We want to offer a continuous solvent extraction plant to research groups that work on metals recycling and separations. They run it for their own experiments, so they want to see both liquids in every stage, change settings by hand and clean it themselves. It's a mobile glass mixer-settler plant with sixteen stages. One organic stream goes through extraction, scrubbing and stripping, and each of these gets its own aqueous feed. That makes four feeds of up to 70 ml/min, with at least 20 s of mixing per stage. The liquids are acids, ketones, esters and TBP, at up to 70 °C, with all stages within 5 K. It has to carry ten 10 litre carboys, 1,000 N of liquid together, and show to the gram what each gains or loses.

In use it gets a floor bay of 3.6 x 2.2 m. To get there, everything goes through a 900 x 2,000 mm door and a lift 2.2 m deep. Keep it under 460 kg dry. It runs from one 230 V, 16 A socket on 2,000 W. The vents go to the room's extraction, which takes a 10 mm tube. If a vent blocks, the vessels should stand 0.5 bar. A litre spilled at the stages must stay on the plant. People will put 20 N on any valve, knob or the screen, and lean on the keyboard with 100 N. The 17 inch screen has a VESA 100 mount. One hit must stop all that heats or moves, and nothing may restart by itself.

We'll build about five a year, and I'd like each to cost us under 95,000 euros. We have an ordinary equipment shop: welding, sheet metal, machining, printing and assembly. Moulders, foundries, coaters, a glassblower and a board house are all within reach.

## Design

**Sixteen stages in a 3.6 m bay**

At full flow a stage passes 70 + 70 = 140 ml/min. Twenty seconds of mixing needs 47 ml; I make the mixer about 55 ml, which gives 24 s. The settler is a glass cell of 65 bore and 109 inside length. Filled to 50 above its floor it holds about 0.3 litre, or two minutes. Whether every solvent parts in that time has to be tested.

A single row of sixteen stages at 265 pitch is 15 x 265 = 3,975 long, more than the bay. So I put the settlers back to back, two on each post, with mixers along both long edges. The organic phase runs along the front row and returns along the rear one.

One table for these eight pairs would be 300 + 7 x 265 + 158 = 2,313 long, too long for the lift. Closed up to 230 pitch it is 2,068, but castors that swing 86 beyond each end make it 2,239. I split it into a 1,550 table with five pairs and a 690 table with three, bolted together in use. The carboys stand on a third table, 1,800 x 600, across their end. It isn't bolted to the others, so the stirrers don't shake the weighing.

The frames are 304 tube, 40 x 40 x 2, with tops and shelves of 2 mm sheet. One more millimetre everywhere would add about 44 kg over 5.6 m² of sheet and 36 kg over 33 m of tube, and break the 460 kg limit. The rails where the process tables meet are only 30 wide. That leaves the drives 10.5 mm to pass on their way out; a 40 tube would leave 0.5 in a welded frame.

**One impeller that stirs and lifts**

Each liquid has to get from stage to stage. Transfer pumps would mean dozens of wetted pumps, which the cost aim rules out. Instead both liquids fall into a vented glass head, and the impeller below draws them in, mixes them and lifts them to the settler. The lift is 382 − 232 = 150 mm. At 1,500 rpm the 36 mm impeller's rim runs at 2.8 m/s, and v²/2g gives 0.4 m. The same sum gives 150 mm at about 900 rpm, so slower stirring floods the head. That is the price of having no transfer pumps. The controllers must refuse such speeds, which isn't in the model yet.

A shaft through the floor would need a seal that lives in ketones and acid. I use two ring magnets, 7 mm apart through a closed PTFE floor. With a power number of 5, stirring takes 0.030 N m, and the carbon thrust face takes 18 N x 0.1 x 4.5 mm = 0.008, so about 0.04 in all. The 24 V brushless motor gives 0.08 continuously and 0.1 at its peak. I estimate that the coupling slips at 0.14, so the motor shouldn't break it loose. The magnet's pull puts 0.24 MPa on the carbon at 0.7 m/s. After a thumb screw is undone, the motor comes out downward in its sleeve while the glass stays full.

Wetted machined parts are PTFE. The O-rings and rim gaskets are FFKM, because these solvents swell FKM. PP does for the clamping rings outside. There are only 80 stages a year, so I turn and mill these parts and pay for no moulds. The frames are sawn, laser cut, folded and TIG welded for the same reason. The glass is blown to order with standard screw threads, so bought couplings fit it.

Three springs hold the dome down. Each is compressed by 5 mm at 31 N/mm, about 460 N together. Half a bar lifts with 97 N and the seal takes an estimated 320, so 43 N is left. Half a millimetre at each nut uses that up, so the seal's load must be measured and the springs set to it. Each settler cell is clamped with about 840 N against its own partition; pressure and seal need 213 + 480. One cell can come off while its twin stays tight. A corrugated PFA hose joins mixer and settler, as rigid glass could crack when somebody leans on the table.

**Setting the interface by hand**

The light phase leaves over a fixed standpipe, the heavy phase through windows in a sliding PTFE sleeve. With liquids of 1.0 and 0.8 kg/l, 1 mm of sleeve moves the interface 5 mm. That calls for a screw: the M8 spindle moves 1.25 mm a turn, over 40 mm. An O-ring on the stem seals it and holds the setting. At a density difference of 0.1 the interface moves 10 mm per millimetre, and the operator needs patience.

The lines between stages cross at 250 and 232 above the top and nowhere rise, so they run empty. Feeds and outlets pass the long top in sleeve grommets 10 high, above its 4 mm rim.

**Heat, weight and wiring**

All sixteen jackets in one loop would cool the water by about 12 K at 1 l/min. Four parallel loops of four bring that to an estimated 3 K; heating cold feeds comes on top. The bought circulator heats to 80 °C with 1,200 W.

Ten bought 16 kg / 0.1 g balances weigh the carboys, six on the top and four on the shelf. The middle bearer under the top takes about 650 N and slopes by 0.006 rad at its ends. That falsifies a 10.9 kg carboy by 0.2 g, which I accept. The hoses on their taps pull on the carboys too.

Four bought diaphragm pumps, rated at 80 ml/min, do the dosing. Ten motors could draw 10 A from an 8.8 A supply at their peak, so they start in turn. Three stop buttons, one at each end of the process tables and one beside the keyboard, open a safety relay that needs a manual reset. Mains and earth cross between tables only in plugs, which are coded where they feed a whole table.

**Assembly and service**

Frames are welded first, then fitted with castors and feet, and the process tables are bolted, levelled and given their gap cover. Pedestals follow, then drives from below, chambers and domes, posts, settlers, overflows, heads and vent lines. Devices, hoses and cables come last. An impeller lifts off its pin once a small O-ring is picked out.

**Check against the brief**

- Stages, sections and feeds: met; sixteen, in groups of 5, 6 and 5, with pumps for 80 ml/min.
- Mixing time: met, 24 s.
- Seeing, setting, cleaning: met; each stage has clear glass, a knob and a drain valve, and its cell, overflow and impeller come off.
- 70 °C within 5 K: missed at full flow. Three aqueous feeds from 20 °C take 3 x 1.17 g/s x 4.2 J/gK x 50 K = 735 W, the organic one about 0.93 g/s x 2 J/gK x 50 K = 93 W, and the four loops lose 4 x 70 W/K x 3 K = 840 W; the circulator gives 1,200 W. The feeds must run slower or come preheated. For full flow, exchangers, to be sized once the loops' loss is measured, must warm them from the outgoing liquids, by at least 735 + 93 + 840 − 1,200 = 468 W, and then from the bath.
- Solvents: to be tested. Glass, PTFE, PFA and FFKM suit them, but the HDPE carboys and their PP taps get warm solvent, and the PTFE floor, 2.5 mm thick under the magnets' 18 N, may creep.
- Fire: open. Warm ketones and esters give off flammable vapour, and no device is explosion-protected. Zones and devices must be worked out.
- Carboys: met, ten, with the table on its four feet of 350 kg each. It must be rolled with empty carboys: on an uneven floor two castors can carry it all, an estimated 286 kg full and 184 kg empty. Castors and leg inserts are 150 kg ones, as 184 / 2 = 92 is too near 100 for an estimate. Full, 286 / 2 = 143 would be too near 150.
- Weighing to the gram: to be tested, because of the hoses.
- Bay: met, 3,240 x 1,971 of 3,600 x 2,200, with the drawer out and castors at their worst.
- Door and lift: met; tables are at most 772 wide of 900, 1,716 high of 2,000 and 1,971 long of 2,200. They roll one at a time, since the inner castors would meet. The 28 kg circulator has no wheels and is too heavy for one person to carry, so a hand truck must come with the plant.
- Mass: met on an estimate of 413 kg as modelled; the changes still to come must add less than 47.
- Power: met, but barely: 1,200 W for the circulator, 460 for the two 24 V supplies at 87 % efficiency, 245 for computer, screen and server, and 66 for pumps and hub make about 1,970 W.
- Extraction: met for the stages, a 10 mm tail; missed at the carboys, whose caps vent into the room. The caps must be piped to the tail, which brings the carboys into the 0.5 bar test and more hoses into the weighing. How these hoses can run without pulling on the balances has to be worked out.
- 0.5 bar: the settlers' clamps hold; the domes' clamps, glass and chamber floor are to be tested. Piped carboys would fail: their flat HDPE bottoms see 0.75 x 0.05 x (101/2)² = 96 MPa, against about 25 at yield. Pressure-rated ones must replace them.
- Spill: met; of the tops, the short one keeps 1.3 litres. Through the 10 mm gap between them a leaking line would drip to the floor, so a loose steel cover, 92 wide, stands astride it and both rims. Its ends turn up, and drops run off its long sides into the tops. With only a thin edge on each top it would tip if the short one stood lower, so a 40 x 8 bar welded under it carries its weight on the long top alone.
- 20 N by hand: to be tested. With the drain valve open its glass stub sees 6.4 MPa, and the raised overflow's neck 4.1, against 7 allowed; the screen's pole sees 15. But the PFA fitting behind the valve sees 5.4 MPa and may creep when hot, and the stud under each settler pair must clamp with 1.2 kN.
- Keyboard: missed; fully out, 100 N on its near edge levers at the slides with 100 x 0.29 = 29 N m, and their rated 25 kg, spread over the tray, with 245 x 0.1 = 25. Stronger slides are needed.
- Screen mount: met, holes 100 x 100.
- Stop: met; the relay cuts circulator, pumps and mixers. From the keyboard, the two buttons on the process tables lie behind the balance table, so a third sits on the leg beside the drawer, in series with them.
- Cost: not costed, which must be done before release. Stock materials without moulds, PP outside the wetted parts and no transfer pumps serve it.

**Open points**

The model below doesn't show these changes yet.

- Holding up its release: carboy vents, pressure-rated carboys, feed exchangers, keyboard slides, explosion protection, least stirring speed and hand truck.

design.py (build123d, millimetres) builds the pieces and their assembly, and ends with product, the parts list, where each made piece names the folder of its shop programs. Its other words: bodies: what moves as one, the first standing still; joins: how the copies of a body hold; joints: a tree, each at 0 in the pose drawn; stops: copies that meet at the end of a range; loops: pins that close a linkage; cables: drawn only; order: each copy with the way it comes from, and how far; show: about six seconds of the product at work; carries: the load of its use; yearly: how many are made in a year; spec: the ratings, loads, sizes and flows of such a product; drives: what moves each axis. Part 1 of 5:

FILE: design.py
"""Mobile glass mixer-settler plant: sixteen stages on two tables, with a balance table across their end."""
import math

from build123d import *


# Tables: welded stainless steel
TUBE, TUBE_WALL, TUBE_R = 40, 2, 3
NARROW = 30  # the tubes beside the mixers are 30 x 40, and leave nuts and drives 10 of room in a frame that holds 3
SHEET, BEND_R = 2, 2
TOP_Z, SKIRT = 820, 40
SHELF_Z, CASTOR_H = 197, 155
DEPTH, INSET = 600, 10  # every table; the top stands out over the legs
BALANCE_L, LONG_L, SHORT_L = 1800, 1550, 690
LONG_X, SHORT_X, ROW_Y = 650, 2210, 1000  # left ends and middle line of the process tables
FOOT_SPAN = {BALANCE_L: 1450, LONG_L: 1130, SHORT_L: 310}
FOOT_BAR_T, FOOT_OUT, FOOT_BAR_END, FOOT_M, FOOT_PITCH = 10, 10, 14, 10, 1.5
FOOT_D, FOOT_TOP, FOOT_LIFT = 80, 226, 60
LEG_L = TOP_Z - SHEET - CASTOR_H
BEARER_Z = TOP_Z - SHEET - TUBE / 2
RAIL_Z = BEARER_Z - TUBE
LEG_Y = DEPTH / 2 - INSET - TUBE / 2
FLUSH = (TUBE - NARROW) / 2  # a narrow tube lies so far out from the legs' middle
SHELF_SKIRT, LEG_PLAY = SHELF_Z - CASTOR_H, 0.1
UPRIGHT_Y, UPRIGHT_L = 85, RAIL_Z - TUBE / 2 - SHELF_Z
VENT_D = 4  # lets the air out of a tube that is welded shut
HOSE_RAIL_D, HOSE_RAIL_WALL, HOSE_RAIL_Z = 20, 1.5, (405, 435)
LINK_Y, LINK_D, LINK_WALL = 120, 16, 3
BUSH_D, BUSH_WALL, BUSH_HOLE = 14, 2.5, 14.25  # welded through the tube wherever an M8 screw would crush it
RIVET_HOLE, RIVET_HEAD = 6, 1  # for M4 rivet nuts
LINK_L = SHORT_X - LONG_X - LONG_L + 2 * INSET
PANEL_W, PANEL_L, PANEL_T, PANEL_X, PANEL_R = 505, 1780, 5, 278, 10
LIP_W, LIP_T, LIP_IN = 15, 4, BEND_R + SHEET
GROMMET_HOLE, GROMMET_H, GROMMET_X, GROMMET_Y = 16, 10, (830, 2120), (-125, -70, 70, 125)
WHEEL_D, WHEEL_W, RIM_D, TRAIL, AXLE_D = 125, 32, 72, 40, 8
CASTOR_HEAD, FORK_T, FORK_GAP = 54, 2.5, 38

# Keyboard drawer
SLIDE_L, SLIDE_H, SLIDE_T, SLIDE_FRONT, SLIDE_Z = 400, 30, 12.7, 55, 677
SLIDE_Y, SLIDE_HOLES, DRAWER_HOLES = (110, 800), (37, 375), (60, 340)
DRAWER_OUT, DRAWER_TRAVEL = 200, 300
BEARER_X = (SLIDE_FRONT + SLIDE_HOLES[0], SLIDE_FRONT + sum(SLIDE_HOLES) / 2, SLIDE_FRONT + SLIDE_HOLES[1])
HANGER_T, HANGER_END = 3, 15
HANGER_L = BEARER_Z - TUBE / 2 - SLIDE_Z
TRAY_W, TRAY_H, TRAY_Z = SLIDE_Y[1] - SLIDE_Y[0] - 2 * SLIDE_T, 26, 691

# Monitor
POLE_D, POLE_WALL, POLE_AT, POLE_TOP = 35, 2, (DEPTH / 2 + LEG_Y, 345), 1620
POLE_L = POLE_TOP - RAIL_Z - TUBE / 2
MONITOR_W, MONITOR_H, MONITOR_T, MONITOR_BACK, MONITOR_X, MONITOR_Z = 360, 335, 26, 55, 435, 1548
VESA, VESA_PLATE, VESA_T = 100, 116, 4  # VESA 100
ARM_W, ARM_H, ARM_TAIL, ARM_SLIT, ARM_SCREW, ARM_HOLES, ARM_TAP = 48, 25, 32, 3, 25, 14, 14
ARM_L = POLE_AT[0] - MONITOR_X - MONITOR_BACK - VESA_T

# Stages: heights count from the table top, y from the table's middle line
LONG_TWINS = [950 + 265 * k for k in range(5)]
SHORT_TWINS = [2282 + 230 * k for k in range(3)]
TWINS = LONG_TWINS + SHORT_TWINS
MIXER_Y, RISER_Y, WEIR_Y, LIGHT_Y = -220, -140, -75, -46
CH, PLAY = 0.5, 0.1  # lead-in chamfer; clearance of a spigot
FLANGE_D, FLANGE_T = 96, 3
PEDESTAL_D, PEDESTAL_H, PEDESTAL_SEAT, PEDESTAL_SEAT_Z = 54, 45, 46, 13
PEDESTAL_BORE, PEDESTAL_M, PEDESTAL_PITCH, PEDESTAL_END, PEDESTAL_HOLE = 41, 48, 1.5, -13, 48.5
NUT_D, NUT_H, NUT_HOLE, NUT_HOLE_DEEP = 58, 9, 4, 3
THUMB_Z, THUMB_ANGLE, THUMB_M, THUMB_L, THUMB_HOLE = 24, -120, 4, 10, 4.2
RING_D, RING_T, RING_EDGE, RING_BORE, UPPER_BORE = 108, 10, 2, 54.2, 46.2
LOWER_Z, MIDDLE_Z, UPPER_Z = PEDESTAL_H, 100, 122
TIE_R, TIE_ANGLES, TIE_M, TIE_L, TIE_TOP = 45, (30, 150, 270), 4, 130, 165
SPRING_D, SPRING_WIRE, SPRING_L, SPRING_FREE, SPRING_COILS = 9, 1.8, 24, 29, 8  # three press with 460 N, and the dome's seal takes 320
HOUSING_D, HOUSING_FOOT, HOUSING_TOP = 54, 15, 84
MOTOR_D, MOTOR_L, MOTOR_Z, MOTOR_PILOT, MOTOR_PCD, SHAFT_D, SHAFT_L = 36, 70, 55, 13, 25, 4, 19
WEB_T, HOUSING_ROOM, HOUSING_BORE = 5, 37, 40
GRIP_D, GRIP_T, GRIP_Z = 43, 4, PEDESTAL_END - 25  # the motor sleeve ends in a collar under the table
MAGNET_D, MAGNET_BORE, MAGNET_T = 30, 16, 5
FOLLOWER_D, FOLLOWER_T, DOWEL_D, DOWEL_L, DOWEL_R = 32, 8, 3, 3, 11.5  # the impeller's magnet over its skin of 1 mm PFA, and the peg moulded on it
CARRIER_D, CARRIER_HUB, CARRIER_Z, CARRIER_BACK, CARRIER_TOP, SET_Z = 34, 14, 64, 72, 81, 68
CHAMBER_D, CHAMBER_NECK, CHAMBER_TOP, OUTLET_Z = 58, 54, 114, 92
CHAMBER_STEP, CHAMBER_Z, FLOOR_Z, CHAMBER_BORE, BOSS_D, BOSS_Z = 50, 82, 84.5, 40, 12, 77
DOME_SEAL, CELL_SEAL, SEAL_CORD, SEAL_DEEP, SEAL_WIDE = 45, 69, 2.5, 1.9, 3.3  # O-rings, squeezed 24 % in grooves that they fill to 78 %
OUTLET_M, OUTLET_PITCH, OUTLET_FLOOR = 12, 1, 21  # M12 x 1 taper thread, DIN 158, which seals itself in PTFE
OUTLET_BODY, OUTLET_NUT_D, OUTLET_NUT_L = 16, 23, 17  # the nut stands outside the middle ring
STUB_D, STUB_BORE, STUB_L = 14, 5.5, 14
SADDLE_W, SADDLE_H, SADDLE_T, SADDLE_R, SADDLE_SLOT = 38, 21, 10, 8, OUTLET_BODY + 2 * PLAY
SADDLE_Y, SADDLE_X, SADDLE_M, SADDLE_HOLE, SADDLE_TAP, SADDLE_DRILL = 44, 14, 4, 4.5, 8, 11  # its two screws in the middle ring
PIN_D, PIN_SEAT, PIN_Z, PIN_TOP, COLLAR_T = 6, 5.9, 79, 107, 1
PIN_RING, PIN_CORD, PIN_RING_Z = 4, 2, 103.5  # an O-ring keeps the impeller on its pin
CARBON_D, CARBON_L, CARBON_GROOVES = 13, 8, 3
BUSH_BORE = 6.8  # over the carbon the PTFE stands clear of the pin: pressed in and at 80 C its bore is still 6.6
IMPELLER_D, IMPELLER_Z, IMPELLER_H, PLUG_T, PLUG_D = 36, FLOOR_Z + COLLAR_T, 23, 1.5, 28
HUB_D, BARB_D, BARB_H, EYE_D, VANE_H, SLOT_W, VANES = 12, 12.3, 1.5, 18, 8, 6, 6
TIGHT = 0.08  # of a press fit in PTFE
HEAD_Z, HEAD_D, HEAD_H, HEAD_PORT, JACKET_ARM, JACKET_ARM_Z = 232, 44, 46, 44, 29, 264
NECK_Z, HEAD_VENT_Z, RISER_VENT_Z, HEADER_Z = 172, 406, 474, 562
BLEED_D, BLEED_BORE, BLEED_OFF, BLEED_HOLE, BLEED_Z = 3.5, 2, 2.5, 1.8, (164, 244)  # a thin tube in the head's stem, from the dome's top to above the liquids
GLASS_TUBE, GLASS_BORE, LINE_D, SMALL_LINE_D = 12, 8, 10, 8
CAPS = {14: (19, 17, 11, SMALL_LINE_D), 18: (23, 26, 16, LINE_D), 25: (31, 34, 24, LINE_D)}  # GL thread: diameter, height, thread length, hole
FERRULE = 0.06  # a coupling's ferrule is squeezed so far under its tube's diameter, and grips it all round
GL_PITCH = {14: 2.5, 18: 3, 25: 3.5}
OLIVE_D, OLIVE_BORE, OLIVE_L = 6, 4, 14  # hose tail for silicone hose 5 x 8
PLEAT_Z, PLEAT_D, PLEAT_PITCH, PLEAT_WALL, PLEATS = 205, 13, 4, 0.6, 20  # the riser's corrugation
CROSS_TOP, SAMPLE_Z, SAMPLE_Y, DRAIN_Y, DRAIN_Z, VALVE_Y, VALVE_TRAVEL = 147, 123, -124, -126, 74, -112, 12
AXIS_Z, CELL_BORE, CELL_D, JACKET_D, CELL_END, GLASS_WALL = 364, 65, 70, 88, -118, 2.5
BEAD_D, BEAD_T, CRADLE_T = 100, 9, 10
SEAT_D, CRADLE_WEB, PARTITION_D, PARTITION_T = 104, 3, 103, 4.5  # at 80 C the partition has grown 0.7 into its seat
CELL_FACE = -CRADLE_WEB / 2 - PARTITION_T
SETTLER_RING_D, SETTLER_RING_T, INSERT_D, INSERT_T, BOLT_R = 140, 12, 110, 8, 62
BOLTS = 4  # a side; those of the two sides alternate
BOLT_ANGLES = [(k + 0.75) * 360 / BOLTS for k in range(BOLTS)]
SETTLER_RING_Y = CELL_FACE - BEAD_T
BOLT_L, BOLT_WASHER_T, DISCS_H = 35, 1, 2.4  # five disc springs, 3.5 high when free, give 209 N a screw; the cell's seal takes 480 N
CRADLE_D, CRADLE_W, CRADLE_Z = 138, 36, 286
INLET_Z, CELL_VENT_Z, TEE_LOW, TEE_HIGH, UPPER_SAMPLE_Z, UPPER_SAMPLE_ANGLE = 370, 388, 349, 392, 457, 150
LIGHT_WEIR_Z, LIGHT_PORT_Z, HEAVY_PORT_Z, JACKET_TOP_Z = 382, 314, 307, 420
LIGHT_LINE_Z, HEAVY_LINE_Z = 250, HEAD_Z  # the lines between the stages cross at these heights; they are bent hot and nowhere rise, so they run empty
JACKET_LOW_Y, JACKET_LOW_ANGLE, JACKET_LOW_R = -92, 210, 54
POST_D, POST_H, ROD_D, ROD_IN, ROD_M, ROD_TIP, POST_SET_Z = 28, 258, 12, 30, 6, 10, 245
BONNET_D, BONNET_Z, BONNET_TOP, BONNET_FOOT_D, BONNET_FOOT_TOP = 24, 409, 511, 32, 436
WELL_GL, WELL_ROOT, WELL_CREST, WELL_FLANK = 25, 22.6, 0.9, 30  # the cell's neck has the round glass thread GL25 x 3.5, DIN 168
WELL_THREAD, WELL_START, WELL_TURNS, WELL_TOP, WELL_BORE = (417, 426), 418.5, 3, 431, 15
WELL_CORE, WELL_GROOVE_D, WELL_TIP = 22.9, 25.2, 1.1  # that thread in the bonnet: its core, its groove, and the width of the groove's floor
WELL_RELIEF_D, WELL_RELIEF_L = 25.4, 5.3
GASKET_D, GASKET_T, GASKET_GAP = 22.5, 2, 1.7  # on the neck's rim, squeezed 15 % with about 330 N
BAND_D, BAND_Z, BAND_M, BAND_SCREW_L = 24.5, 413, 4, 5  # a nylon screw bears on this ground band of the neck, and locks the bonnet at any angle
KNOB_D, KNOB_Z, KNOB_H, KNOB_BORE = 34, 485, 71, 24.5
TIP_SEAL, STEM_SEAL, WEIR_CORD, WEIR_GROOVE, WEIR_GLAND = 10, 12.5, 2, 2.6, 1.65  # the O-rings of the sleeve, squeezed 17 %
WEIR_TRAVEL, SPINDLE_M, SPINDLE_PITCH, SPINDLE_L, SPINDLE_NUT = 40, 8, 1.25, 95, 20
SPINDLE_ENDS, LOCK_D, LOCK_L, LOCK_AT = (17, 77), 3, 12, 10  # its two threads, and its cross pin
BONNET_STOP = BONNET_TOP - SPINDLE_NUT - 3
KNOB_FLOOR, SLEEVE_TOP = BONNET_TOP + WEIR_TRAVEL / 2, BONNET_STOP - WEIR_TRAVEL / 2
SLEEVE_D, SLEEVE_BORE, SLEEVE_Z, WINDOW_Z, WINDOW_D = 13, 7, 305, 379, 6
SLEEVE_GUIDE = 13.5  # the bores that it slides in; at 80 C it has grown to 13.12
SPINDLE_TOP = KNOB_FLOOR + 2 * SPINDLE_M

# Balances and carboys
PAN, PAN_Z, PAN_TOP, MAT_T = 237, 58, 102, 3
UPPER_BALANCES = [(356, 205 + 288 * k, TOP_Z + PANEL_T) for k in range(6)]
LOWER_BALANCES = [(292, 875 + 252 * k, SHELF_Z) for k in range(4)]
TERMINAL_W, TERMINAL_L, TERMINAL_T, TERMINAL_TILT, TERMINAL_AT = 194, 128, 18, 22, (-238, 0, 6)
CARBOY_D, CARBOY_SHOULDER, CARBOY_NECK, CARBOY_NECK_Z, CARBOY_H, CARBOY_WALL = 206, 336, 58, 372, 425, 2
CARBOY_CAP_D, CARBOY_CAP_H, HANDLE_Z, TAP_Z, TAP_END = 70, 24, 378, 38, 228

# Devices on the shelves
PUMP_W, PUMP_L, PUMP_H, PUMP_FOOT, PUMP_KNEE, PUMP_LEAN = 128, 250, 204, 6, 58, 34
PUMPS = [(1880, 890), (2058, 890), (2350, 905), (2510, 905)]
PUMP_AXIS_Y, PUMP_AXIS_Z, ECCENTRIC, CONROD_L, PUMP_PORT = 185, 132, 0.5, 40, 56
BOX_W, BOX_L, BOX_H, BOX_FOOT, BOX_LIP, BOX_HOOD = 245, 250, 126, 5, 22, 3
CONTROLLERS = [(1350, 1040), (2755, 1040)]
COVER_SCREW_Y, COVER_SCREW_Z, BOX_FOOT_AT = 85, 14, (100, 100)
BOARD_W, BOARD_L, BOARD_T, BOARD_Y, STANDOFF_D, STANDOFF_H = 160, 90, 1.6, -58, 4.2, 10
BOARD_HOLES = [(x, y) for x in (-75, -8, 75) for y in (-40, 40)]  # the middle pair stands beside the screw terminals
BOARD_PLUGS = {"supply": (57.5, 37), "motors": (7.5, 37), "signals": (-42, 35), "bus": (40, -37), "stop": (10, -37)}
SUPPLY_SIZE, SUPPLY_Y, SUPPLY_HOLES = (215, 115, 30), 56, (75, 25)
ROCKER_AT, ROCKER_CUT, DSUB_AT, DSUB_CUT = (82, 72), (19.2, 13), ((50, 62), (50, 36)), (19.4, 10.4)
INLET_AT, INLET_CUT, GLAND_AT, GLAND_M = (-90, 70), (27.5, 32), (-45, 70), 16
CLINCH_HOLE, BOX_EARTH_AT = 4.2, (-100, -70)
DISTRIBUTOR_SIZE, DISTRIBUTOR_X, DISTRIBUTOR_EAR = (120, 70, 100), (1345, 2620), 70
DISPLAY_X, DISPLAY_Y, DISPLAY_EAR = 2385, ROW_Y - LEG_Y, 30
TOWER_AT, TOWER_SIZE = (15, 144), (495, 180, 430)
SERVER_AT, SERVER_SIZE = (112, 500), (280, 220, 138)
SUPPLY_BOX_AT, SUPPLY_BOX_SIZE = (1600, 1205), (210, 85, 205)
SUPPLY_BOX_FIX, SUPPLY_BOX_TAP = (85, 30), 12  # four M5 from under the shelf
BOTTLES, BOTTLE_D, BOTTLE_H = [(2152, 1192), (2848, 1216)], 60, 262
CIRCULATOR_AT, CIRCULATOR_SIZE = (2168, 1610), (230, 420, 645)
HATCH, HATCH_Y, HATCH_TOP = (244, 300), -48, 466
BATH_PORTS, BATH_M, BATH_PORT_H = ((-55, -160), (55, -160)), 16, 16  # flow and return, M16 x 1
JACKET_LOOPS, MANIFOLD_PITCH, MANIFOLD_TOP = 4, 24, 50
STRIP_X, STRIP_Y, STRIP_SIZE = 2580, 14, (360, 44, 44)
STRIP_EAR, STRIP_EAR_T, STRIP_FIX = 36, 6, 206  # its ears, and their screws from its middle
CLAMP_L, CLAMP_T, CLAMP_GAP, CLAMP_M, CLAMP_HOLE = 60, 10, 2, 5, 5.5
ADAPTER_AT, WEIGHTS_AT = (1855, 1263), (82, 675)
PLUG_BODY, PLUG_AT = 37, (1525, 1700)
PLUG_L, PRONG_D, PRONG_L, PRONG_X, RECESS_D, RECESS_DEEP = 58, 4.8, 19, 9.5, 38, 17  # plug and socket to CEE 7/7 and 7/3
COUPLER, COUPLER_FLANGE, COUPLER_FIX, COUPLER_H, HOOD_H, HOOD_PITCH = (43, 73), (93, 4), (16, 41.5), 28, 52, 22  # heavy-duty connector, size 10 B
COUPLERS_AT, COUPLER_TAP = {"Balance": (-72, 52), "Short": (72, 52)}, 8  # on the supply box's back, one for each of the other tables
EARTH_M, EARTH_L, EARTH_WASHER, EARTH_Z = 5, 12, 0.6, 220
TAG_T, TAG_L, TAG_D = 0.8, 17.8, 4.9  # ring terminal
STOP_SIZE, STOP_FIX, STOP_PLATE_T, STOP_FLOOR, STOP_TRAVEL = 68, ((-20, -27), (20, 27)), 4, 4, 5
STOPS_AT = {"Balance": ((INSET, INSET + TUBE / 2, 742), 180), "Long": ((LONG_X + INSET + TUBE / 2, ROW_Y - LEG_Y - TUBE / 2, 660), -90), "Short": ((SHORT_X + SHORT_L - INSET, ROW_Y + LEG_Y, 700), 0)}  # one beside the keyboard, one at each end of the rows, and the way it faces
GLAND_L = 20  # of the glands that bought boxes come with

UP = (Align.CENTER, Align.CENTER, Align.MIN)
DOWN = (Align.CENTER, Align.CENTER, Align.MAX)
CUT = Mode.SUBTRACT


# Features that many pieces share

def half_section(outline):
    """The sketch of a round piece, from its (radius, height) corners; a third figure is the radius of an outward arc that ends there."""
    with BuildSketch(Plane.XZ) as section:
        with BuildLine():
            for start, end in zip(outline, outline[1:] + outline[:1]):
                if len(end) > 2:
                    RadiusArc(start[:2], end[:2], -end[2])
                else:
                    Line(start[:2], end)
        make_face()
    return section.sketch


def rod(start, end, d, mode=Mode.ADD):
    """A round bar, or a bore, from one point to another."""
    way = Vector(end) - Vector(start)
    with Locations(Plane(start, z_dir=way)):
        Cylinder(d / 2, way.length, align=UP, mode=mode)


def block(low, high, mode=Mode.ADD):
    """A block between two opposite corners."""
    with Locations(low):
        Box(*(b - a for a, b in zip(low, high)), align=(Align.MIN,) * 3, mode=mode)


def polar(r, angle, z=0.0):
    return (r * math.cos(math.radians(angle)), r * math.sin(math.radians(angle)), z)


def corners(x, y):
    return [(a * x, b * y) for a in (-1, 1) for b in (-1, 1)]


def seal_groove(bore):
    """Inner and outer diameter of a face groove; its O-ring springs against the outer wall, and so stays in."""
    outer = bore + 2 * SEAL_CORD - 0.4
    return outer - 2 * SEAL_WIDE, outer


def wall_section(side, reach, height):
    """The section of a wall that is folded up (down, if the height is negative) at a panel's edge."""
    way = math.copysign(1, height)
    root = reach - BEND_R - SHEET - 1
    with BuildSketch(Plane((0, 0, 0), x_dir=polar(1, side), z_dir=polar(1, side - 90))) as section:
        with BuildLine():
            FilletPolyline((root, 0), (reach, 0), (reach, height), radius=BEND_R + SHEET)
            FilletPolyline((reach - SHEET, height), (reach - SHEET, way * SHEET), (root, way * SHEET), radius=BEND_R)
            Line((reach, height), (reach - SHEET, height))
            Line((root, way * SHEET), (root, 0))
        make_face()
    return section.sketch


def folded(length, width, walls, notch=BEND_R + SHEET):
    """A panel with its outer face on z = 0 and folded walls {side: height}; a notch frees each corner between two walls."""
    way, bend = math.copysign(1, next(iter(walls.values()))), BEND_R + SHEET
    edge = {side: reach - bend * (side in walls) for side, reach in ((0, length / 2), (90, width / 2), (180, length / 2), (270, width / 2))}
    with BuildPart() as panel:
        block((-edge[180], -edge[270], min(0, way * SHEET)), (edge[0], edge[90], max(0, way * SHEET)))
        if notch > bend:
            with Locations(*corners(length / 2, width / 2)):
                Box(2 * notch, 2 * notch, 4 * SHEET, mode=CUT)
        for side, height in walls.items():
            reach, span = (length, width) if side % 180 == 0 else (width, length)
            extrude(wall_section(side, reach / 2, height), amount=span / 2 - notch * ((side + 90) % 360 in walls), both=True)
    return panel.part


def square_tube(length, holes, width=TUBE):
    """Tube along x about its middle; holes: (point on its face, way in, diameter, depth)."""
    with BuildPart() as tube:
        with BuildSketch(Plane.YZ):
            RectangleRounded(width, TUBE, TUBE_R)
            RectangleRounded(width - 2 * TUBE_WALL, TUBE - 2 * TUBE_WALL, TUBE_R - TUBE_WALL, mode=CUT)
        extrude(amount=length / 2, both=True)
        for at, way, d, depth in holes:
            rod(at, Vector(at) + Vector(way) * depth, d, CUT)
    return tube.part


def round_tube(length, d, wall, vent=False):
    with BuildPart() as tube:
        with BuildSketch(Plane.YZ):
            Circle(d / 2)
            Circle(d / 2 - wall, mode=CUT)
        extrude(amount=length / 2, both=True)
        if vent:
            rod((0, 0, -d), (0, 0, 0), VENT_D, CUT)
    return tube.part


# Tables. Each lies along its own x, with the origin on the floor under its middle.

def between_legs(length):
    return length - 2 * (INSET + TUBE)


def from_below(x, d, depth=2 * TUBE_WALL):
    return ((x, 0, -TUBE / 2), (0, 0, 1), d, depth)


LONG_MID, SHORT_MID = LONG_X + LONG_L / 2, SHORT_X + SHORT_L / 2
VENT = [from_below(0, VENT_D)]
LINK_HOLES = [((a * LINK_Y, -NARROW / 2, 0), (0, 1, 0), BUSH_HOLE, NARROW) for a in (-1, 1)]
TUBES = {  # length, holes, and the width of a narrow one
    "Leg": (LEG_L, []),
    "Upright": (UPRIGHT_L, VENT),
    "End rail": (between_legs(DEPTH), VENT),
    "Link rail": (between_legs(DEPTH), LINK_HOLES + VENT, NARROW),
    "Edge tube": (between_legs(LONG_L), [((0, NARROW / 2, 0), (0, -1, 0), VENT_D, 2 * TUBE_WALL)], NARROW),
    "Balance rail": (between_legs(BALANCE_L), VENT),
    "Long rail": (between_legs(LONG_L), VENT),
    "Long rear rail": (between_legs(LONG_L), [from_below(DISTRIBUTOR_X[0] - LONG_MID + a * DISTRIBUTOR_EAR, RIVET_HOLE) for a in (-1, 1)]),
    "Short front rail": (between_legs(SHORT_L), [from_below(DISPLAY_X - SHORT_MID + a * DISPLAY_EAR, RIVET_HOLE) for a in (-1, 1)]),
    "Short rear rail": (between_legs(SHORT_L), [from_below(DISTRIBUTOR_X[1] - SHORT_MID + a * DISTRIBUTOR_EAR, RIVET_HOLE) for a in (-1, 1)]),
    "Balance bearer": (BALANCE_L - 2 * INSET, []),
    "Long bearer": (LONG_L - 2 * INSET, [from_below(x - LONG_MID, BUSH_HOLE, TUBE) for x in LONG_TWINS]),
    "Short bearer": (SHORT_L - 2 * INSET, [from_below(x - SHORT_MID, BUSH_HOLE, TUBE) for x in SHORT_TWINS]),
}


def stage_holes(twins, middle):
    return [(x - middle, y, d) for x in twins for y, d in ((MIXER_Y, PEDESTAL_HOLE), (0, 9), (-MIXER_Y, PEDESTAL_HOLE))]


TOP_HOLES = {  # x, y, diameter
    BALANCE_L: [(POLE_AT[1] - BALANCE_L / 2, -LEG_Y, POLE_D + 0.6)],
    LONG_L: stage_holes(LONG_TWINS, LONG_MID) + [(x - LONG_MID, y, GROMMET_HOLE) for x in GROMMET_X for y in GROMMET_Y],
    SHORT_L: stage_holes(SHORT_TWINS, SHORT_MID),
}
TOP_WALLS = dict.fromkeys((0, 180, 90, 270), -SKIRT)
SHELF_WALLS = dict.fromkeys((0, 180, 90, 270), -SHELF_SKIRT)


def table_top(length):
    with BuildPart() as top:
        add(folded(length, DEPTH, TOP_WALLS))
        with BuildSketch():
            for x, y, d in TOP_HOLES[length]:
                with Locations((x, y)):
                    Circle(d / 2)
        extrude(amount=-SHEET, mode=CUT)
    return top.part


SHELF_HOLES = {LONG_L: [(SUPPLY_BOX_AT[0] - LONG_MID + x, SUPPLY_BOX_AT[1] - ROW_Y + y, 5.5) for x, y in corners(*SUPPLY_BOX_FIX)]}


def shelf(length):
    with BuildPart() as board:
        add(folded(length - 2 * INSET, DEPTH - 2 * INSET, SHELF_WALLS, TUBE + LEG_PLAY))
        for x, y, d in SHELF_HOLES.get(length, []):
            rod((x, y, -SHEET), (x, y, 0), d, CUT)
    return board.part


LIPS = {"Long lip": LONG_L - 2 * LIP_IN, "Short lip": SHORT_L - 2 * LIP_IN, "End lip": DEPTH - 2 * (LIP_IN + LIP_W)}


def lip(length):
    """One side of a top's raised rim: flat bar, welded tight along the edge."""
    with BuildPart() as bar:
        Box(length, LIP_W, LIP_T)
    return bar.part


def make_long_lip():
    return lip(LIPS["Long lip"])


def make_short_lip():
    return lip(LIPS["Short lip"])


def make_end_lip():
    return lip(LIPS["End lip"])


COVER_H, COVER_L, COVER_BAR = 10, LIPS["End lip"] - 2, 40
COVER_W = LINK_L - 2 * INSET + 2 * (LIP_IN + LIP_W + 1) + SHEET + COVER_BAR  # over the gap, the end lips beside it and the bar


def make_gap_cover():
    """Its welded bar stands on the long top and carries its weight; its folded edge reaches down to the short one.
    Its ends turn up, so drops run off its long sides; raised over the rims, it slides out at the front."""
    bend = BEND_R + SHEET
    with BuildPart() as cover:
        add(folded(COVER_W, COVER_L - 3 * bend, {0: -COVER_H}))
        block((-COVER_W / 2, (3 * bend - COVER_L) / 2, -COVER_H), (COVER_BAR - COVER_W / 2, (COVER_L - 3 * bend) / 2, -SHEET))
        add(Pos(0, 0, -SHEET) * folded(COVER_W - 2 * bend, COVER_L, dict.fromkeys((90, 270), COVER_H)))
    return cover.part


def make_leg():
    return square_tube(*TUBES["Leg"])


def make_upright():
    return square_tube(*TUBES["Upright"])


def make_end_rail():
    return square_tube(*TUBES["End rail"])


def make_link_rail():
    return square_tube(*TUBES["Link rail"])


def make_edge_tube():
    return square_tube(*TUBES["Edge tube"])


def make_balance_rail():
    return square_tube(*TUBES["Balance rail"])


def make_long_rail():
    return square_tube(*TUBES["Long rail"])


def make_long_rear_rail():
    return square_tube(*TUBES["Long rear rail"])


def make_short_front_rail():
    return square_tube(*TUBES["Short front rail"])


def make_short_rear_rail():
    return square_tube(*TUBES["Short rear rail"])


def make_balance_bearer():
    return square_tube(*TUBES["Balance bearer"])


def make_long_bearer():
    return square_tube(*TUBES["Long bearer"])


def make_short_bearer():
    return square_tube(*TUBES["Short bearer"])


def make_balance_top():
    return table_top(BALANCE_L)


def make_balance_shelf():
    return shelf(BALANCE_L)


def make_long_top():
    return table_top(LONG_L)


def make_long_shelf():
    return shelf(LONG_L)


def make_short_top():
    return table_top(SHORT_L)


def make_short_shelf():
    return shelf(SHORT_L)


def make_long_hose_rail():
    return round_tube(between_legs(LONG_L), HOSE_RAIL_D, HOSE_RAIL_WALL, vent=True)


def make_short_hose_rail():
    return round_tube(between_legs(SHORT_L), HOSE_RAIL_D, HOSE_RAIL_WALL, vent=True)


def make_monitor_pole():
    return round_tube(POLE_L, POLE_D, POLE_WALL)


def make_link_spacer():
    return round_tube(LINK_L, LINK_D, LINK_WALL)


def make_frame_bush():
    return round_tube(TUBE, BUSH_D, BUSH_WALL)


def make_link_bush():
    return round_tube(NARROW, BUSH_D, BUSH_WALL)


RAILS_APART = HOSE_RAIL_Z[1] - HOSE_RAIL_Z[0]


def clamp_half(hole):
    """Half a twin clamp, with the origin between the hose rails. One screw draws two halves shut round both rails, and its end is the stud for the socket strip's ear."""
    with BuildPart() as clamp:
        with BuildSketch() as plan:
            with Locations((0, CLAMP_GAP / 2)):
                Rectangle(CLAMP_L, STRIP_Y - CLAMP_GAP / 2, align=(Align.CENTER, Align.MIN))
            fillet(plan.vertices().group_by(Axis.Y)[-1], 2)
            with Locations((-RAILS_APART / 2, 0), (RAILS_APART / 2, 0)):
                Circle(HOSE_RAIL_D / 2, mode=CUT)
        extrude(amount=CLAMP_T / 2, both=True)
        rod((0, 0, 0), (0, STRIP_Y, 0), hole, CUT)
    return clamp.part


def make_rail_clamp():
    return clamp_half(CLAMP_M)


def make_clamp_cap():
    return clamp_half(CLAMP_HOLE)


def make_stop_plate():
    with BuildPart() as plate:
        with BuildSketch():
            RectangleRounded(STOP_SIZE, STOP_SIZE, 6)
            with Locations(*STOP_FIX):
                Circle(4 / 2, mode=CUT)
        extrude(amount=STOP_PLATE_T)
    return plate.part


FOOT_Y = DEPTH / 2 + FOOT_OUT


def make_foot_bar():
    with BuildPart() as bar:
        with BuildSketch():
            RectangleRounded(TUBE, 2 * (FOOT_Y + FOOT_BAR_END), 4)
            with Locations((0, -FOOT_Y), (0, FOOT_Y)):
                Circle(FOOT_M / 2, mode=CUT)
        extrude(amount=FOOT_BAR_T)
    return bar.part


def make_white_panel():
    with BuildPart() as panel:
        with BuildSketch():
            RectangleRounded(PANEL_L, PANEL_W, PANEL_R)
        extrude(amount=PANEL_T)
    return panel.part


def make_hanger():
    with BuildPart() as hanger:
        with BuildSketch() as strip:
            with Locations((0, -HANGER_END)):
                Rectangle(TUBE, HANGER_L + HANGER_END, align=(Align.CENTER, Align.MIN))
            fillet(strip.vertices().group_by(Axis.Y)[0], 4)
            Circle(4.5 / 2, mode=CUT)
        extrude(amount=HANGER_T)
    return hanger.part


TRAY_WALLS = dict.fromkeys((0, 180, 90, 270), -TRAY_H)
TRAY_HOLES = [(side, (x - SLIDE_L / 2, way * TRAY_W / 2, SLIDE_Z - TRAY_Z), 4.5) for side, way in ((90, 1), (270, -1)) for x in DRAWER_HOLES]


def pierce_walls(holes):
    """Cuts (side, point on the outer face, diameter or width and height) through folded walls."""
    for side, at, size in holes:
        with Locations(Plane(at, x_dir=polar(1, side + 90), z_dir=polar(1, side))):
            if isinstance(size, tuple):
                Box(*size, 2.2 * SHEET, mode=CUT)
            else:
                Cylinder(size / 2, 2.2 * SHEET, mode=CUT)


def make_keyboard_tray():
    with BuildPart() as tray:
        add(folded(SLIDE_L, TRAY_W, TRAY_WALLS))
        pierce_walls(TRAY_HOLES)
    return tray.part


def arm_plan():
    with BuildSketch() as plan:
        with Locations((-ARM_L, 0)):
            Rectangle(ARM_L + ARM_TAIL, ARM_W, align=(Align.MIN, Align.CENTER))
        fillet(plan.vertices(), 3)
    return plan.sketch


def make_monitor_arm():
    """A slit clamp round the pole; the plate is screwed to its far end."""
    with BuildPart() as arm:
        extrude(arm_plan(), amount=ARM_H)
        rod((0, 0, 0), (0, 0, ARM_H), POLE_D, CUT)
        block((0, -ARM_SLIT / 2, 0), (ARM_TAIL, ARM_SLIT / 2, ARM_H), CUT)
        rod((ARM_SCREW, 0, ARM_H / 2), (ARM_SCREW, ARM_W / 2, ARM_H / 2), 6.6, CUT)
        rod((ARM_SCREW, 0, ARM_H / 2), (ARM_SCREW, -ARM_W / 2, ARM_H / 2), 6, CUT)
        for y in (-ARM_HOLES, ARM_HOLES):
            rod((-ARM_L, y, ARM_H / 2), (ARM_TAP - ARM_L, y, ARM_H / 2), 5, CUT)
            rod((-ARM_L, y, ARM_H / 2), (ARM_TAP + 3 - ARM_L, y, ARM_H / 2), 4.2, CUT)
    return arm.part


def make_monitor_plate():
    with BuildPart() as plate:
        with BuildSketch():
            RectangleRounded(VESA_PLATE, VESA_PLATE, 8)
            with Locations(*corners(VESA / 2, VESA / 2)):
                Circle(4.5 / 2, mode=CUT)
        extrude(amount=VESA_T)
        with Locations((-ARM_HOLES, 0, VESA_T), (ARM_HOLES, 0, VESA_T)):
            CounterSinkHole(5.5 / 2, 11.2 / 2, counter_sink_angle=90)
    return plate.part


# Mixer. Round pieces are an outer and an inner line of (radius, height), both from the bottom up.

def outside(*steps, edge=CH, rounded=False):
    """The outer line of a round piece from (diameter, from, to) steps, with both ends chamfered or rounded."""
    line = [(d / 2, z) for d, *heights in steps for z in heights]
    (r0, z0), (r1, z1) = line[0], line[-1]
    arc = [edge] * rounded
    return [(r0 - edge, z0), (r0, z0 + edge, *arc), *line[1:-1], (r1, z1 - edge), (r1 - edge, z1, *arc)]


def inside(*steps, lead=(CH, CH)):
    """The inner line likewise, with a lead-in at each mouth; diameter 0 is solid."""
    line = [(d / 2, z) for d, *heights in steps for z in heights]
    (r0, z0), (r1, z1) = line[0], line[-1]
    low = [(r0 + lead[0], z0), (r0, z0 + lead[0])] if r0 and lead[0] else [line[0]]
    high = [(r1, z1 - lead[1]), (r1 + lead[1], z1)] if r1 and lead[1] else [line[-1]]
    return low + line[1:-1] + high


def round_section(lines):
    outer, inner = lines
    return half_section(outer + inner[::-1])


RELIEF, RELIEF_D, RELIEF_Z = 3, PEDESTAL_M - 2.4, -1  # the thread runs out in a groove
PEDESTAL = (outside((PEDESTAL_M, PEDESTAL_END, RELIEF_Z), (RELIEF_D, RELIEF_Z, RELIEF_Z + RELIEF), (PEDESTAL_M, RELIEF_Z + RELIEF, FLANGE_T), (PEDESTAL_D, FLANGE_T, PEDESTAL_H), edge=1),
            inside((PEDESTAL_BORE, PEDESTAL_END, PEDESTAL_SEAT_Z), (PEDESTAL_SEAT, PEDESTAL_SEAT_Z, PEDESTAL_H)))


def make_pedestal():
    with BuildPart() as pedestal:
        revolve(round_section(PEDESTAL), Axis.Z)
        rod((0, 0, THUMB_Z), polar(PEDESTAL_D, THUMB_ANGLE, THUMB_Z), THUMB_M, CUT)  # for the thumb screw
    return pedestal.part


def make_pedestal_flange():
    with BuildPart() as flange:
        with BuildSketch():
            Circle(FLANGE_D / 2)
            Circle(PEDESTAL_HOLE / 2, mode=CUT)
        extrude(amount=FLANGE_T)
    return flange.part


PEDESTAL_NUT = (outside((NUT_D, 0, NUT_H)), inside((PEDESTAL_M, 0, NUT_H)))
NUT_HOLE_ANGLES = (45, 135, 225, 315)


def make_pedestal_nut():
    with BuildPart() as nut:
        revolve(round_section(PEDESTAL_NUT), Axis.Z)
        for angle in NUT_HOLE_ANGLES:  # for a pin spanner
            rod(polar(NUT_D / 2 - NUT_HOLE_DEEP, angle, NUT_H / 2), polar(NUT_D, angle, NUT_H / 2), NUT_HOLE, CUT)
    return nut.part


MOTOR_ANGLES, WEB_TOP = (90, 210, 330), MOTOR_Z + WEB_T
HOUSING = (outside((PEDESTAL_SEAT - PLAY, HOUSING_FOOT, LOWER_Z + RING_T), (HOUSING_D, LOWER_Z + RING_T, HOUSING_TOP)),
           inside((HOUSING_BORE, HOUSING_FOOT, WEB_TOP), (HOUSING_ROOM, WEB_TOP, CHAMBER_Z), (CHAMBER_STEP, CHAMBER_Z, HOUSING_TOP), lead=(CH, 0)))


def make_drive_housing():
    with BuildPart() as housing:
        revolve(round_section(HOUSING), Axis.Z)
        rod((0, 0, THUMB_Z), polar(HOUSING_D, THUMB_ANGLE, THUMB_Z), THUMB_HOLE, CUT)
    return housing.part


MOTOR_SLEEVE = (outside((GRIP_D, GRIP_Z, GRIP_Z + GRIP_T), (HOUSING_BORE - PLAY, GRIP_Z + GRIP_T, WEB_TOP)),
                inside((MOTOR_D + 2 * PLAY, GRIP_Z, MOTOR_Z), (MOTOR_PILOT + PLAY, MOTOR_Z, WEB_TOP)))


def make_motor_sleeve():
    """With the thumb screw undone it is pulled out under the table by its collar, against the magnets' 18 N."""
    with BuildPart() as sleeve:
        revolve(round_section(MOTOR_SLEEVE), Axis.Z)
        for angle in MOTOR_ANGLES:
            rod(polar(MOTOR_PCD / 2, angle, MOTOR_Z), polar(MOTOR_PCD / 2, angle, WEB_TOP), 3.4, CUT)
        rod((0, 0, THUMB_Z), polar(HOUSING_D, THUMB_ANGLE, THUMB_Z), THUMB_HOLE, CUT)
    return sleeve.part


DRIVE_MAGNET_Z = CARRIER_TOP - MAGNET_T
CARRIER = (outside((CARRIER_HUB, CARRIER_Z, CARRIER_BACK), (CARRIER_D, CARRIER_BACK, CARRIER_TOP)),
           inside((SHAFT_D, CARRIER_Z, DRIVE_MAGNET_Z), (MAGNET_D + PLAY, DRIVE_MAGNET_Z, CARRIER_TOP), lead=(0.3, 0.3)))


def make_magnet_carrier():
    with BuildPart() as carrier:
        revolve(round_section(CARRIER), Axis.Z)
        rod((0, 0, SET_Z), (0, CARRIER_HUB, SET_Z), 3, CUT)  # M3, onto the shaft's flat
    return carrier.part


CHAMBER = (outside((BOSS_D, BOSS_Z, CHAMBER_Z), (CHAMBER_STEP - PLAY, CHAMBER_Z, HOUSING_TOP), (CHAMBER_D, HOUSING_TOP, MIDDLE_Z), (CHAMBER_NECK, MIDDLE_Z, CHAMBER_TOP)),
           inside((0, BOSS_Z, PIN_Z), (PIN_SEAT, PIN_Z, FLOOR_Z), (CHAMBER_BORE, FLOOR_Z, CHAMBER_TOP), lead=(0, 0)))


def make_mixing_chamber():
    with BuildPart() as chamber:
        revolve(round_section(CHAMBER), Axis.Z)
        with BuildSketch(Plane.XY.offset(CHAMBER_TOP)):
            inner, outer = seal_groove(DOME_SEAL)
            Circle(outer / 2)
            Circle(inner / 2, mode=CUT)
        extrude(amount=-SEAL_DEEP, mode=CUT)
        rod((0, 0, OUTLET_Z), (0, CHAMBER_D, OUTLET_Z), OUTLET_M, CUT)  # the outlet is tapped through the wall
    return chamber.part


IMPELLER_TOP = IMPELLER_Z + IMPELLER_H
EYE_Z, FOLLOWER_Z = IMPELLER_TOP - VANE_H, IMPELLER_Z + PLUG_T
FOLLOWER_TOP, DOWEL_DEEP = FOLLOWER_Z + FOLLOWER_T, DOWEL_L + 0.2
IMPELLER = (outside((IMPELLER_D, IMPELLER_Z, IMPELLER_TOP)),
            inside((FOLLOWER_D + 2 * PLAY, IMPELLER_Z, FOLLOWER_TOP), (HUB_D, FOLLOWER_TOP, EYE_Z), (EYE_D, EYE_Z, IMPELLER_TOP), lead=(0.3, 0)))


def make_impeller():
    """A pumping turbine: the liquids fall into its eye and are flung out between the vanes."""
    with BuildPart() as impeller:
        revolve(round_section(IMPELLER), Axis.Z)
        with Locations((0, 0, EYE_Z)):
            with PolarLocations(0, VANES // 2, angular_range=180):
                Box(IMPELLER_D + 2, SLOT_W, VANE_H, align=UP, mode=CUT)
        rod((DOWEL_R, 0, FOLLOWER_TOP), (DOWEL_R, 0, FOLLOWER_TOP + DOWEL_DEEP), DOWEL_D, CUT)  # the magnet drives it by its peg
    return impeller.part


PLUG_TOP = EYE_Z + BARB_H
PLUG = (outside((PLUG_D, IMPELLER_Z, FOLLOWER_Z), (MAGNET_BORE + TIGHT, FOLLOWER_Z, FOLLOWER_TOP), (HUB_D + TIGHT, FOLLOWER_TOP, EYE_Z), (BARB_D, EYE_Z, PLUG_TOP), edge=0.3)[:-2]
        + [(BARB_D / 2, EYE_Z + 0.4), (HUB_D / 2 - 0.2, PLUG_TOP)],
        inside((CARBON_D - TIGHT, IMPELLER_Z, IMPELLER_Z + CARBON_L), (BUSH_BORE, IMPELLER_Z + CARBON_L, PLUG_TOP), lead=(0.3, 0)))


def make_impeller_bush():
    """Carries the magnet, which keeps it tight on the carbon bearing when it is hot; its barb comes out in the impeller's eye. Only the carbon touches the pin."""
    with BuildPart() as bush:
        revolve(round_section(PLUG), Axis.Z)
    return bush.part


def ring_lines(bore):
    return outside((RING_D, 0, RING_T), edge=RING_EDGE, rounded=True), inside((bore, 0, RING_T))


def mixer_ring(bore, hole):
    with BuildPart() as ring:
        revolve(round_section(ring_lines(bore)), Axis.Z)
        with Locations(*[polar(TIE_R, angle, RING_T) for angle in TIE_ANGLES]):
            Hole(hole / 2)
    return ring.part


def make_clamp_ring():
    return mixer_ring(UPPER_BORE, 4.5)


SADDLE_SEATS = [(a * SADDLE_X, SADDLE_Y) for a in (-1, 1)]


def make_middle_ring():
    with BuildPart() as ring:
        add(mixer_ring(RING_BORE, TIE_M))
        with Locations(*[(x, y, RING_T) for x, y in SADDLE_SEATS]):
            Hole(SADDLE_HOLE / 2)
    return ring.part


def make_outlet_saddle():
    """Hangs under the middle ring and steadies the outlet fitting, so that a hand on the drain cross doesn't lever at the chamber's thread."""
    with BuildPart() as saddle:
        with BuildSketch() as plan:
            Rectangle(SADDLE_W, SADDLE_H, align=(Align.CENTER, Align.MAX))
            fillet(plan.vertices().group_by(Axis.Y)[0], SADDLE_R)
            SlotCenterToCenter(2 * (MIDDLE_Z - OUTLET_Z), SADDLE_SLOT, rotation=90, mode=CUT)
        extrude(amount=SADDLE_T / 2, both=True)
        for x, _ in SADDLE_SEATS:
            rod((x, 0, 0), (x, -SADDLE_TAP, 0), SADDLE_M, CUT)
            rod((x, 0, 0), (x, -SADDLE_DRILL, 0), 3.3, CUT)
    return saddle.part


def make_flange_spring():
    with BuildPart() as spring:
        Cylinder(SPRING_D / 2, SPRING_L, align=UP)
        Cylinder(SPRING_D / 2 - SPRING_WIRE, SPRING_L, align=UP, mode=CUT)
    return spring.part


# Settler and overflow

POST_TAP, POST_DRILL = 18, 23

POST = (outside((POST_D, 0, POST_H), edge=1),
        inside((8, 0, POST_TAP), (6.8, POST_TAP, POST_DRILL), (0, POST_DRILL, POST_H - ROD_IN), (ROD_D, POST_H - ROD_IN, POST_H)))


def make_post():
    with BuildPart() as post:
        revolve(round_section(POST), Axis.Z)
        rod((0, 0, POST_SET_Z), (POST_D, 0, POST_SET_Z), 5, CUT)  # M5 set screw
    return post.part


ROD_Z = POST_H - ROD_IN + 6  # the rod can be set up or down, to bring all settlers to one height
ROD_TAP, ROD_DRILL = ROD_TIP + 2, ROD_TIP + 6
CRADLE_ROD = (outside((ROD_D - 0.05, ROD_Z, ROD_Z + ROD_IN), (ROD_D, ROD_Z + ROD_IN + 1, CRADLE_Z)), inside((0, ROD_Z, CRADLE_Z - ROD_DRILL), (5, CRADLE_Z - ROD_DRILL, CRADLE_Z - ROD_TAP), (ROD_M, CRADLE_Z - ROD_TAP, CRADLE_Z)))


def make_cradle_rod():
    with BuildPart() as stem:
        revolve(round_section(CRADLE_ROD), Axis.Z)
    return stem.part


CRADLE_FOOT, CRADLE_BLEND = AXIS_Z - CRADLE_Z, 6


def make_cradle():
    """The plate between two cells. Each is clamped against its own partition and the web behind it, so one comes off while the other stays tight."""
    with BuildPart() as cradle:
        with BuildSketch() as plan:
            Circle(CRADLE_D / 2)
            Rectangle(CRADLE_W, CRADLE_FOOT, align=(Align.CENTER, Align.MAX))
            fillet(plan.vertices().filter_by(lambda v: -CRADLE_FOOT + 1 < v.Y < -1), CRADLE_BLEND)
            with PolarLocations(BOLT_R, 2 * BOLTS, BOLT_ANGLES[0]):
                Circle(5 / 2, mode=CUT)
        extrude(amount=CRADLE_T / 2, both=True)
        for way in (-1, 1):
            rod((0, 0, way * CRADLE_WEB / 2), (0, 0, way * CRADLE_T / 2), SEAT_D, CUT)
        rod((0, -CRADLE_FOOT, 0), (0, ROD_TAP - CRADLE_FOOT, 0), ROD_M, CUT)
        rod((0, -CRADLE_FOOT, 0), (0, ROD_DRILL - CRADLE_FOOT, 0), 5, CUT)
    return cradle.part


PARTITION = (outside((PARTITION_D, 0, PARTITION_T)), inside((0, 0, PARTITION_T)))


def make_partition():
    """The wetted end wall of one cell, with the groove for its O-ring."""
    with BuildPart() as partition:
        revolve(round_section(PARTITION), Axis.Z)
        with BuildSketch(Plane.XY.offset(PARTITION_T)):
            inner, outer = seal_groove(CELL_SEAL)
            Circle(outer / 2)
            Circle(inner / 2, mode=CUT)
        extrude(amount=-SEAL_DEEP, mode=CUT)
    return partition.part


SETTLER_RING = (outside((SETTLER_RING_D, 0, SETTLER_RING_T), edge=RING_EDGE, rounded=True), inside((INSERT_D + 0.2, 0, INSERT_T), (BEAD_D + 1, INSERT_T, SETTLER_RING_T)))


def make_settler_ring():
    with BuildPart() as ring:
        revolve(round_section(SETTLER_RING), Axis.Z)
        with Locations(*[polar(BOLT_R, angle, SETTLER_RING_T) for angle in BOLT_ANGLES]):
            Hole(5.5 / 2)
    return ring.part


INSERT_BORE, INSERT_GAP = JACKET_D + 1, 1


def make_flange_insert():
    """Half a ring: two lie behind the glass bead, once the settler ring has passed over it."""
    with BuildPart() as insert:
        with BuildSketch():
            Circle(INSERT_D / 2)
            Circle(INSERT_BORE / 2, mode=CUT)
            with Locations((0, INSERT_GAP / 2)):
                Rectangle(INSERT_D + 2, INSERT_D, align=(Align.CENTER, Align.MAX), mode=CUT)
        extrude(amount=INSERT_T)
    return insert.part


BONNET_SEAT, WELL_RELIEF = WELL_TOP + GASKET_GAP, (WELL_THREAD[1], WELL_THREAD[1] + WELL_RELIEF_L)
STEM_GLAND_D, STEM_GLAND = SLEEVE_D + 2 * WEIR_GLAND, (BONNET_SEAT + 2, BONNET_SEAT + 2 + WEIR_GROOVE)
BONNET = (outside((BONNET_FOOT_D, BONNET_Z, BONNET_FOOT_TOP), (BONNET_D, BONNET_FOOT_TOP, BONNET_TOP)),
          inside((WELL_GL + 1, BONNET_Z, WELL_THREAD[0]), (WELL_CORE, *WELL_THREAD), (WELL_RELIEF_D, *WELL_RELIEF), (WELL_CORE, WELL_RELIEF[1], BONNET_SEAT),
                 (SLEEVE_GUIDE, BONNET_SEAT, STEM_GLAND[0]), (STEM_GLAND_D, *STEM_GLAND), (SLEEVE_GUIDE, STEM_GLAND[1], BONNET_STOP),
                 (SPINDLE_M + 1, BONNET_STOP, BONNET_TOP - SPINDLE_NUT), (SPINDLE_M, BONNET_TOP - SPINDLE_NUT, BONNET_TOP)))


def well_turn(d, tip=0, radius=0):
    """One right-hand turn of the neck's thread, from z = 0: the bonnet's groove with its flat floor, or the glass ridge with its round crest."""
    pitch, foot, slope = GL_PITCH[WELL_GL], WELL_ROOT / 2 - 0.3, math.tan(math.radians(WELL_FLANK))
    with BuildPart() as turn:
        with BuildSketch(Plane.XZ):
            with BuildLine():
                if radius:
                    side = (d / 2 - radius * (1 - math.sin(math.radians(WELL_FLANK))), radius * math.cos(math.radians(WELL_FLANK)))
                    ThreePointArc((side[0], -side[1]), (d / 2, 0), side)
                else:
                    side = (d / 2, tip / 2)
                    Line((side[0], -side[1]), side)
                half = side[1] + (side[0] - foot) * slope
                Polyline(side, (foot, half), (foot, -half), (side[0], -side[1]))
            make_face()
        with BuildLine():
            Helix(pitch, pitch, d / 2)
        sweep(is_frenet=True)
    return turn.part


def make_bonnet():
    """Screwed down on a gasket on the rim of the cell's neck; the stem seal has a closed groove above it. Gasket and lock screw hold 1.5 N m, and the knob drags with 0.1."""
    groove = well_turn(WELL_GROOVE_D, tip=WELL_TIP)
    with BuildPart() as bonnet:
        revolve(round_section(BONNET), Axis.Z)
        for k in range(-1, WELL_TURNS):
            with Locations((0, 0, WELL_START + k * GL_PITCH[WELL_GL])):
                add(groove, mode=CUT)
        rod((0, 0, BAND_Z), (BONNET_FOOT_D, 0, BAND_Z), BAND_M, CUT)  # for the lock screw
    return bonnet.part


SPINDLE_Z = SPINDLE_TOP - SPINDLE_L
LOCK_Z = SPINDLE_Z + LOCK_AT


def make_weir_spindle():
    with BuildPart() as spindle:
        revolve(round_section((outside((SPINDLE_M, SPINDLE_Z, SPINDLE_TOP)), inside((0, SPINDLE_Z, SPINDLE_TOP)))), Axis.Z)
        rod((-SPINDLE_M, 0, LOCK_Z), (SPINDLE_M, 0, LOCK_Z), LOCK_D, CUT)
    return spindle.part


TIP_GROOVE_D, TIP_GROOVE = SLEEVE_GUIDE - 2 * WEIR_GLAND, (SLEEVE_Z + 2, SLEEVE_Z + 2 + WEIR_GROOVE)
SLEEVE = (outside((SLEEVE_D, SLEEVE_Z, TIP_GROOVE[0]), (TIP_GROOVE_D, *TIP_GROOVE), (SLEEVE_D, TIP_GROOVE[1], SLEEVE_TOP)),
          inside((SLEEVE_BORE, SLEEVE_Z, WINDOW_Z + 4), (0, WINDOW_Z + 4, SPINDLE_Z - 7), (6.8, SPINDLE_Z - 7, SPINDLE_Z - 2), (SPINDLE_M, SPINDLE_Z - 2, SLEEVE_TOP), lead=(0, CH)))


def make_weir_sleeve():
    """The heavy phase spills through its windows and runs down inside it. As drawn, liquids of 1.0 and 0.8 kg/l part 20 over the cell's floor.
    Only the O-ring at its tip touches the glass, and the slender tube follows an outlet that is 0.5 off the neck's axis."""
    with BuildPart() as sleeve:
        revolve(round_section(SLEEVE), Axis.Z)
        rod((-SLEEVE_D, 0, WINDOW_Z), (SLEEVE_D, 0, WINDOW_Z), WINDOW_D, CUT)
        rod((-SLEEVE_D, 0, LOCK_Z), (SLEEVE_D, 0, LOCK_Z), LOCK_D, CUT)
    return sleeve.part


KNOB = (outside((KNOB_D, KNOB_Z, KNOB_Z + KNOB_H), edge=2, rounded=True),
        inside((KNOB_BORE, KNOB_Z, KNOB_FLOOR), (SPINDLE_M, KNOB_FLOOR, SPINDLE_TOP + 2), (6.8, SPINDLE_TOP + 2, SPINDLE_TOP + 5), (0, SPINDLE_TOP + 5, KNOB_Z + KNOB_H)))
KNOB_SET_Z = KNOB_FLOOR + 4


def make_overflow_knob():
    with BuildPart() as knob:
        revolve(round_section(KNOB), Axis.Z)
        rod((0, 0, KNOB_SET_Z), (0, KNOB_D, KNOB_SET_Z), 3, CUT)  # M3 set screw
    return knob.part


# Speed controller: the origin is the middle of the chassis' underside, the front looks to -y

CHASSIS_W, CHASSIS_L, CHASSIS_H = BOX_W - 2 * SHEET, BOX_L - 2 * BOX_HOOD, BOX_H - SHEET - 0.5
CHASSIS_WALLS = {0: BOX_LIP, 180: BOX_LIP, 90: CHASSIS_H, 270: CHASSIS_H}
COVER_SCREWS = [(side, way, y) for side, way in ((0, 1), (180, -1)) for y in (-COVER_SCREW_Y, COVER_SCREW_Y)]
CHASSIS_CUTS = [(270, (x, -CHASSIS_L / 2, z), size) for (x, z), size in ((ROCKER_AT, ROCKER_CUT), *((at, DSUB_CUT) for at in DSUB_AT))] + [
    (90, (x, CHASSIS_L / 2, z), size) for (x, z), size in ((INLET_AT, INLET_CUT), (GLAND_AT, GLAND_M + 0.2), *(((8 * k, 85), (3, 40)) for k in range(12)))]
CLINCH_SEATS = [(side, (way * CHASSIS_W / 2, y, COVER_SCREW_Z), CLINCH_HOLE) for side, way, y in COVER_SCREWS]
BOARD_SEATS = [(x, BOARD_Y + y) for x, y in BOARD_HOLES]
SUPPLY_SEATS = [(x, SUPPLY_Y + y) for x, y in corners(*SUPPLY_HOLES)]
FLOOR_HOLES = [(x, y, STANDOFF_D) for x, y in BOARD_SEATS] + [(x, y, 4.5) for x, y in SUPPLY_SEATS]
FLOOR_SLOTS = [(8 * k, BOARD_Y, (3, 50)) for k in range(-6, 7)]


def make_controller_chassis():
    with BuildPart() as chassis:
        add(folded(CHASSIS_W, CHASSIS_L, CHASSIS_WALLS))
        pierce_walls(CHASSIS_CUTS + CLINCH_SEATS)
        with BuildSketch():
            for x, y, d in FLOOR_HOLES:
                with Locations((x, y)):
                    Circle(d / 2)
            for x, y, size in FLOOR_SLOTS:  # air comes in under the board and leaves at the rear
                with Locations((x, y)):
                    Rectangle(*size)
        extrude(amount=SHEET, mode=CUT)
    return chassis.part


COVER_WALLS = dict.fromkeys((0, 180), -BOX_H)
COVER_HOLES = [(side, (way * BOX_W / 2, y, COVER_SCREW_Z - BOX_H), 3.4) for side, way, y in COVER_SCREWS]


def make_controller_cover():
    with BuildPart() as cover:
        add(folded(BOX_W, BOX_L, COVER_WALLS))
        pierce_walls(COVER_HOLES)
    return cover.part


BOARD_R, BOARD_HOLE = 2, 3.2


def make_controller_board():
    with BuildPart() as board:
        with BuildSketch():
            RectangleRounded(BOARD_W, BOARD_L, BOARD_R)
            with Locations(*BOARD_HOLES):
                Circle(BOARD_HOLE / 2, mode=CUT)
        extrude(amount=BOARD_T)
    return board.part


# Glass, blown to order: borosilicate 3.3. A port is (GL size, where its thread starts, the way it points).

def port_end(port):
    size, at, way = port
    return Vector(at) + Vector(way) * CAPS[size][2]


def screw_ports(ports):
    for port in ports:
        rod(port[1], port_end(port), port[0])


Z_UP, Z_DOWN = (0, 0, 1), (0, 0, -1)
DOME_PORTS = [(25, (0, MIXER_Y, NECK_Z), Z_UP)]
HEAD_PORTS = [(18, (a * HEAD_PORT, MIXER_Y, HEAD_Z), (a, 0, 0)) for a in (-1, 1)] + [(14, (a * JACKET_ARM, MIXER_Y, JACKET_ARM_Z), Z_UP) for a in (-1, 1)] + [(14, (0, MIXER_Y, HEAD_VENT_Z), Z_UP)]
CROSS_PORTS = [(18, (0, RISER_Y, CROSS_TOP), Z_UP), (18, (0, DRAIN_Y, DRAIN_Z), Z_DOWN), (18, (0, SAMPLE_Y, SAMPLE_Z), (0, 1, 0))]
LOW_WAY = (math.cos(math.radians(JACKET_LOW_ANGLE)), 0, math.sin(math.radians(JACKET_LOW_ANGLE)))
